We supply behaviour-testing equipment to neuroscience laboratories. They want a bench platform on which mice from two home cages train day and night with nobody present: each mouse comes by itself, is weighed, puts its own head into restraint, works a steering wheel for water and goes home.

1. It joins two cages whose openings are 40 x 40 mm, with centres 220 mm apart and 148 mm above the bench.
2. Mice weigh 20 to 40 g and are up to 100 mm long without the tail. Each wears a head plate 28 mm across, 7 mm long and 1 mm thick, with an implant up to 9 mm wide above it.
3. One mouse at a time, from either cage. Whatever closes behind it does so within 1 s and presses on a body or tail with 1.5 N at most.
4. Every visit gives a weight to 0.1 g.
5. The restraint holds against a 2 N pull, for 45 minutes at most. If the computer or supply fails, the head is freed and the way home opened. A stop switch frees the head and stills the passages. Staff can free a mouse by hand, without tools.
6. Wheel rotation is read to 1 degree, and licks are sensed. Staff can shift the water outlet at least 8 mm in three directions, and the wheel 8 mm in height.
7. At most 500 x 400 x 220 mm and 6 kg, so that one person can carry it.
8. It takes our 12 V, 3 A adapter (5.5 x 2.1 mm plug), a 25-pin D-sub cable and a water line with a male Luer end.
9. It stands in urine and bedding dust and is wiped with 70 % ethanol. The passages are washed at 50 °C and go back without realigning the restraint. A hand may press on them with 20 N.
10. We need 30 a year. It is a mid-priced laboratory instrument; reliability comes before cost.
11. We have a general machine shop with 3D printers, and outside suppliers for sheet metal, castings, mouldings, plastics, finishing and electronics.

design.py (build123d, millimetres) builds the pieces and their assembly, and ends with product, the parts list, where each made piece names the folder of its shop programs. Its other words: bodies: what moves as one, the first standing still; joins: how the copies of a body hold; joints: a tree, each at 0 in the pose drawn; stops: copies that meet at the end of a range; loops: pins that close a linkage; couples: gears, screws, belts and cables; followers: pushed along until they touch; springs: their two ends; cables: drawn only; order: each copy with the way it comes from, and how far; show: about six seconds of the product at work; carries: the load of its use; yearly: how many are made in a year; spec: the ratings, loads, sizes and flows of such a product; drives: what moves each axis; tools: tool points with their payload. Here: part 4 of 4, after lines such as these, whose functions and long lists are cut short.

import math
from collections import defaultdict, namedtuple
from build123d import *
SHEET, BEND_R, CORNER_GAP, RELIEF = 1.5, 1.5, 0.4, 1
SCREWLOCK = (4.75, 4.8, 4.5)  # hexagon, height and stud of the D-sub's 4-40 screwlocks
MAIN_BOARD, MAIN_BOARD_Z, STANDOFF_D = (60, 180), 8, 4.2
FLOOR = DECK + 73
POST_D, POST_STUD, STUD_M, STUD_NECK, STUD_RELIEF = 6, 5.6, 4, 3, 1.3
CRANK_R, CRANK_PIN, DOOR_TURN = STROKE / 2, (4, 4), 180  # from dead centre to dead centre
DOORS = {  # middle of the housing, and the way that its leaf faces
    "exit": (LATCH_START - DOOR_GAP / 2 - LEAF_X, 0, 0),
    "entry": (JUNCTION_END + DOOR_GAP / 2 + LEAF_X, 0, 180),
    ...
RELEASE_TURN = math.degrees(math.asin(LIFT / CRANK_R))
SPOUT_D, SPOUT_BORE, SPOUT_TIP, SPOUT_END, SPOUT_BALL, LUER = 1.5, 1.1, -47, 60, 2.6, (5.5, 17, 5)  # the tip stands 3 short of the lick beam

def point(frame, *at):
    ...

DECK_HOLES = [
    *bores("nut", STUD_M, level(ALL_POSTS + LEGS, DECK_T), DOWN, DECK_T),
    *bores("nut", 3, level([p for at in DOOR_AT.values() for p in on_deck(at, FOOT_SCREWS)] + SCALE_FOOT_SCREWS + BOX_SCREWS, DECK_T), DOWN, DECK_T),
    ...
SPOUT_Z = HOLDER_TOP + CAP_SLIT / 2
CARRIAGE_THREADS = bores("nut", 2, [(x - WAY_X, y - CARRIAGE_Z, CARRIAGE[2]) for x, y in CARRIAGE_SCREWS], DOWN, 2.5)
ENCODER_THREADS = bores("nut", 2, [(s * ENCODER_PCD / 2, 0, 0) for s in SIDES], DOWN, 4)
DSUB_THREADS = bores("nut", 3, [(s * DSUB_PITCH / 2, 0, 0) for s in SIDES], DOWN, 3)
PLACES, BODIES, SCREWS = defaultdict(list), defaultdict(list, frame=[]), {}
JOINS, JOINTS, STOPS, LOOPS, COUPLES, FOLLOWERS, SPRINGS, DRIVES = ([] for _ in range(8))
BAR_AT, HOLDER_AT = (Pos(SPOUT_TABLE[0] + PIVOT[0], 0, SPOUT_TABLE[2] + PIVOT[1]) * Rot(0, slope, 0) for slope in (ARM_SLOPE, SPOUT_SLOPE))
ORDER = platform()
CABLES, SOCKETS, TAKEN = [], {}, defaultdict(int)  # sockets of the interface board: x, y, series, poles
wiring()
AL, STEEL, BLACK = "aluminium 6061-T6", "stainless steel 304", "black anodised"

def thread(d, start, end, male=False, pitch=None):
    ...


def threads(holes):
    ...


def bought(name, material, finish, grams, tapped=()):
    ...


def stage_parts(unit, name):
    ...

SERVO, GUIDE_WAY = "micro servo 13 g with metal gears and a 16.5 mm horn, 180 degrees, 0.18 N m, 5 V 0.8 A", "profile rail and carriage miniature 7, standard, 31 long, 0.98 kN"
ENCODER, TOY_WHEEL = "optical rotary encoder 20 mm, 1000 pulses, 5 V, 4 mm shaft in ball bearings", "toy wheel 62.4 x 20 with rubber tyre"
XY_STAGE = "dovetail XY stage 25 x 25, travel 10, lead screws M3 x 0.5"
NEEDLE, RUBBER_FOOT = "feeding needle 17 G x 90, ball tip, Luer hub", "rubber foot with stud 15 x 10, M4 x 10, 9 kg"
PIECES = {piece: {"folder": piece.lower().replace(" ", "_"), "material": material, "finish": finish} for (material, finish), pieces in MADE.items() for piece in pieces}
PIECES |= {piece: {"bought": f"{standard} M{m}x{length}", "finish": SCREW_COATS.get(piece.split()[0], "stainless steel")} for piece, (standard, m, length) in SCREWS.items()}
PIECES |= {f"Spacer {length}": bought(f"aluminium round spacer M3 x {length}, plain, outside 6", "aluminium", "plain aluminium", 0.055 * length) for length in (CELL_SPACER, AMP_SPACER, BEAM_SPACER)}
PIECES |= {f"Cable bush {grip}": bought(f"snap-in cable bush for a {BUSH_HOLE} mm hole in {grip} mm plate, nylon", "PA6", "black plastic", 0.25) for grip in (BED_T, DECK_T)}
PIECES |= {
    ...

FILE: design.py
    "Guide rail": bought(GUIDE_WAY, "stainless steel", "ground steel", 7),
    "Carriage": bought(GUIDE_WAY, "stainless steel", "ground steel", 10, threads(CARRIAGE_THREADS)),
    "Interrupter": bought("slotted photo-interrupter Sharp GP1S094HCZ0F, gap 3, slit 0.3, 20 mA", "PPS", "black plastic", 0.08),
    **stage_parts("Cross stage", XY_STAGE),
    "Cross stage saddle": bought(XY_STAGE, "aluminium", BLACK, 24),
    **stage_parts("Lift stage", "dovetail stage 25 x 25, travel 10, lead screw M3 x 0.5"),
    "Encoder case": bought(ENCODER, "aluminium", "black plastic", 16, threads(ENCODER_THREADS)),
    "Encoder shaft": bought(ENCODER, "stainless steel", "stainless steel", 3),
    "Tyre": bought(TOY_WHEEL, "rubber", "black rubber", 20),
    "Wheel hub": bought(TOY_WHEEL, "ABS", "#a04a1c plastic", 7),
    "Washer": bought("large or penny washer ISO7093 M3, 9 x 0.8, stainless", "stainless steel", "stainless steel", 0.35),
    "Spout": bought(NEEDLE, "stainless steel", "stainless steel", 0.8),
    "Spout hub": bought(NEEDLE, "PC", "white plastic", 0.25),
    "Lick emitter": bought("infrared emitter 3 mm in a metal can, bare diode 1.3 V 20 mA, with lead", "epoxy", "nickel", 0.1),
    "Lick receiver": bought("infrared receiver 3 mm in a metal can, 5 V, open collector, with lead", "epoxy", "nickel", 0.1),
    "Nylon washer": bought("plastic washer M2, 2.2 x 4 x 0.5, nylon", "PA6", "white plastic", 0.005),
    "Clinch nut": {"bought": "CLINCH M3"},
    "Clinch standoff": {"bought": f"STANDOFF M3x{MAIN_BOARD_Z}"},
    "Trunk grommet": bought("rubber grommet for a 20 mm hole, 20 x 15, 1.5 mm panel", "rubber", "black rubber", 1.5) | {"flexible": True},
    "End grommet": bought("rubber grommet for a 14 mm hole, 14 x 10, 1.5 mm panel", "rubber", "black rubber", 0.8) | {"flexible": True},
    "Foot stud": bought(RUBBER_FOOT, "zinc steel", "zinc steel", 2.39, [thread(4, (0, 0, 0), (0, 0, 10), male=True)]),
    "Rubber foot": bought(RUBBER_FOOT, "rubber", "black rubber", 1.53),
    "Supply socket": {"bought": "JACK 5.5x2.1"},
    "Socket nut": bought("thin panel nut M8x1, hexagon 10, 2 thick, brass", "brass", "nickel", 0.6, [thread(8, (0, 0, 0), (0, 0, 2), pitch=1)]),
    "Stop switch": {"bought": "SWITCH rocker", "finish": "red plastic"},
    "Computer socket": bought("D-sub 25 socket for ribbon cable, M3 inserts", "PBT", "zinc steel", 10, threads(DSUB_THREADS)),
    "Screwlock": bought("D-sub screwlock, 4-40 inside, M3 stud", "brass", "nickel", 0.85, [thread(3, (0, 0, 0), (0, 0, -SCREWLOCK[2]), male=True)]),
}
PIECES["Deck"]["threads"] = threads(hole for hole in DECK_HOLES if hole.size == STUD_M)
for post, stud in (("Post", POST_STUD), ("Latch post", POST_STUD), ("Leg", POST_STUD + SHEET)):
    PIECES[post]["threads"] = [thread(STUD_M, (0, 0, -STUD_RELIEF), (0, 0, -stud), male=True)]


def doors(*shut):
    return {f"{name} crank": DOOR_TURN * (name in shut) for name in DOORS}


product = {
    "name": "Mouse self head-restraint training platform",
    "yearly": 30,
    "pieces": PIECES,
    "bodies": dict(BODIES),
    "joins": JOINS,
    "joints": JOINTS,
    "stops": STOPS,
    "loops": LOOPS,
    "couples": COUPLES,
    "followers": FOLLOWERS,
    "springs": SPRINGS,
    "drives": DRIVES,
    "tools": [{"on": "Scale tube plate-1", "at": (0, 0, FLOOR), "payload_kg": 0.04}],
    "carries": [{"on": ["Scale tube plate-1"], "newtons": 0.4}],
    # Supply: outside adapter 12 V 3 A > supply socket > 3.15 A fuse in a holder and reverse diode > 12 V bus of the interface board.
    # Reserve: 1 F on the bus through a diode, 28 J from 11 down to 8 V; lifting the pins and opening the way home takes under 10 J.
    # Door rails, behind the stop switch: three converters 5 V 2 A, each for two door servos (0.8 A at stall). Without power each crank rests on its dead centre.
    # Release rail, ahead of the stop switch: converter 5 V 2 A for the release servo, by its own 3-core lead. Without power its gears hold the lifter up.
    # Logic rail: converter 5 V 1 A, for 8 emitters (20 mA each; the lick emitter through 180 ohms), 8 receivers, interrupter, encoder, scale board and supervisor, 0.35 A in all.
    # Supervisor: passes the computer's commands on. On stop, lost supply, lost heartbeat, or 40 minutes after the exit door has let a mouse out, it lifts the pins
    # and raises the alarm line; unless stopped, it also opens that mouse's way home and keeps the other cage shut.
    # Door servos: a crystal-timed controller on each door board, with a trimmer for open and one for shut; 3-core lead (5 V, ground, command), 2 A plugs.
    # Beams, lick and latch sensors: 2- and 3-core leads to Schmitt buffers. Encoder (A, B) and scale board (clock, data): 4-core leads.
    # Plugs, JST: supply VH 2, stop switch XH 2, servos PH 3, beam emitters PH 2, encoder and scale PH 4, load cell with its screen PH 5; receivers and latch ZH 3, lick emitter ZH 2.
    # All commands and signals meet the computer by the ribbon to the D-sub 25 socket.
    # Each command from the computer and to a door passes a series resistor, so that it can't feed a rail that is switched off.
    "cables": CABLES,  # each lead ends in a keyed plug; only those at the door and latch boards are pieces
    "order": ORDER,
    "show": [
        {"move": doors("far cage", "far branch", "exit"), "seconds": 0.8},  # a mouse of the near cage may come in
        {"move": doors(*DOORS), "seconds": 0.8},  # it is weighed
        {"move": doors(*list(DOORS)[1:]) | {"spout x knob": -3600, "spout z knob": -4320}, "seconds": 1.2},  # it walks on into the latch, and the spout is set to its mouth
        {"move": {"wheel": 120}, "seconds": 0.7},  # the exit door stays open under its tail
        {"move": {"wheel": -120}, "seconds": 0.9},
        {"move": {"release crank": RELEASE_TURN}, "seconds": 0.7},  # it is let go
        {"move": doors() | {"release crank": 0, "wheel": 0, "spout x knob": 0, "spout z knob": 0}, "seconds": 1.2},
    ],
    "spec": {
        "grams": 4500,
        "volts": 12,
        "watts": 36,  # of the adapter: with all seven servos stalled it gives 35
        "flows": [{"of": "water", "bar": 0.1, "in": point(HOLDER_AT, SPOUT_END - 1, 0, SPOUT_Z), "out": point(HOLDER_AT, SPOUT_TIP + 1, 0, SPOUT_Z), "bore": 1}],  # the valve is in the separate water unit
    },
}
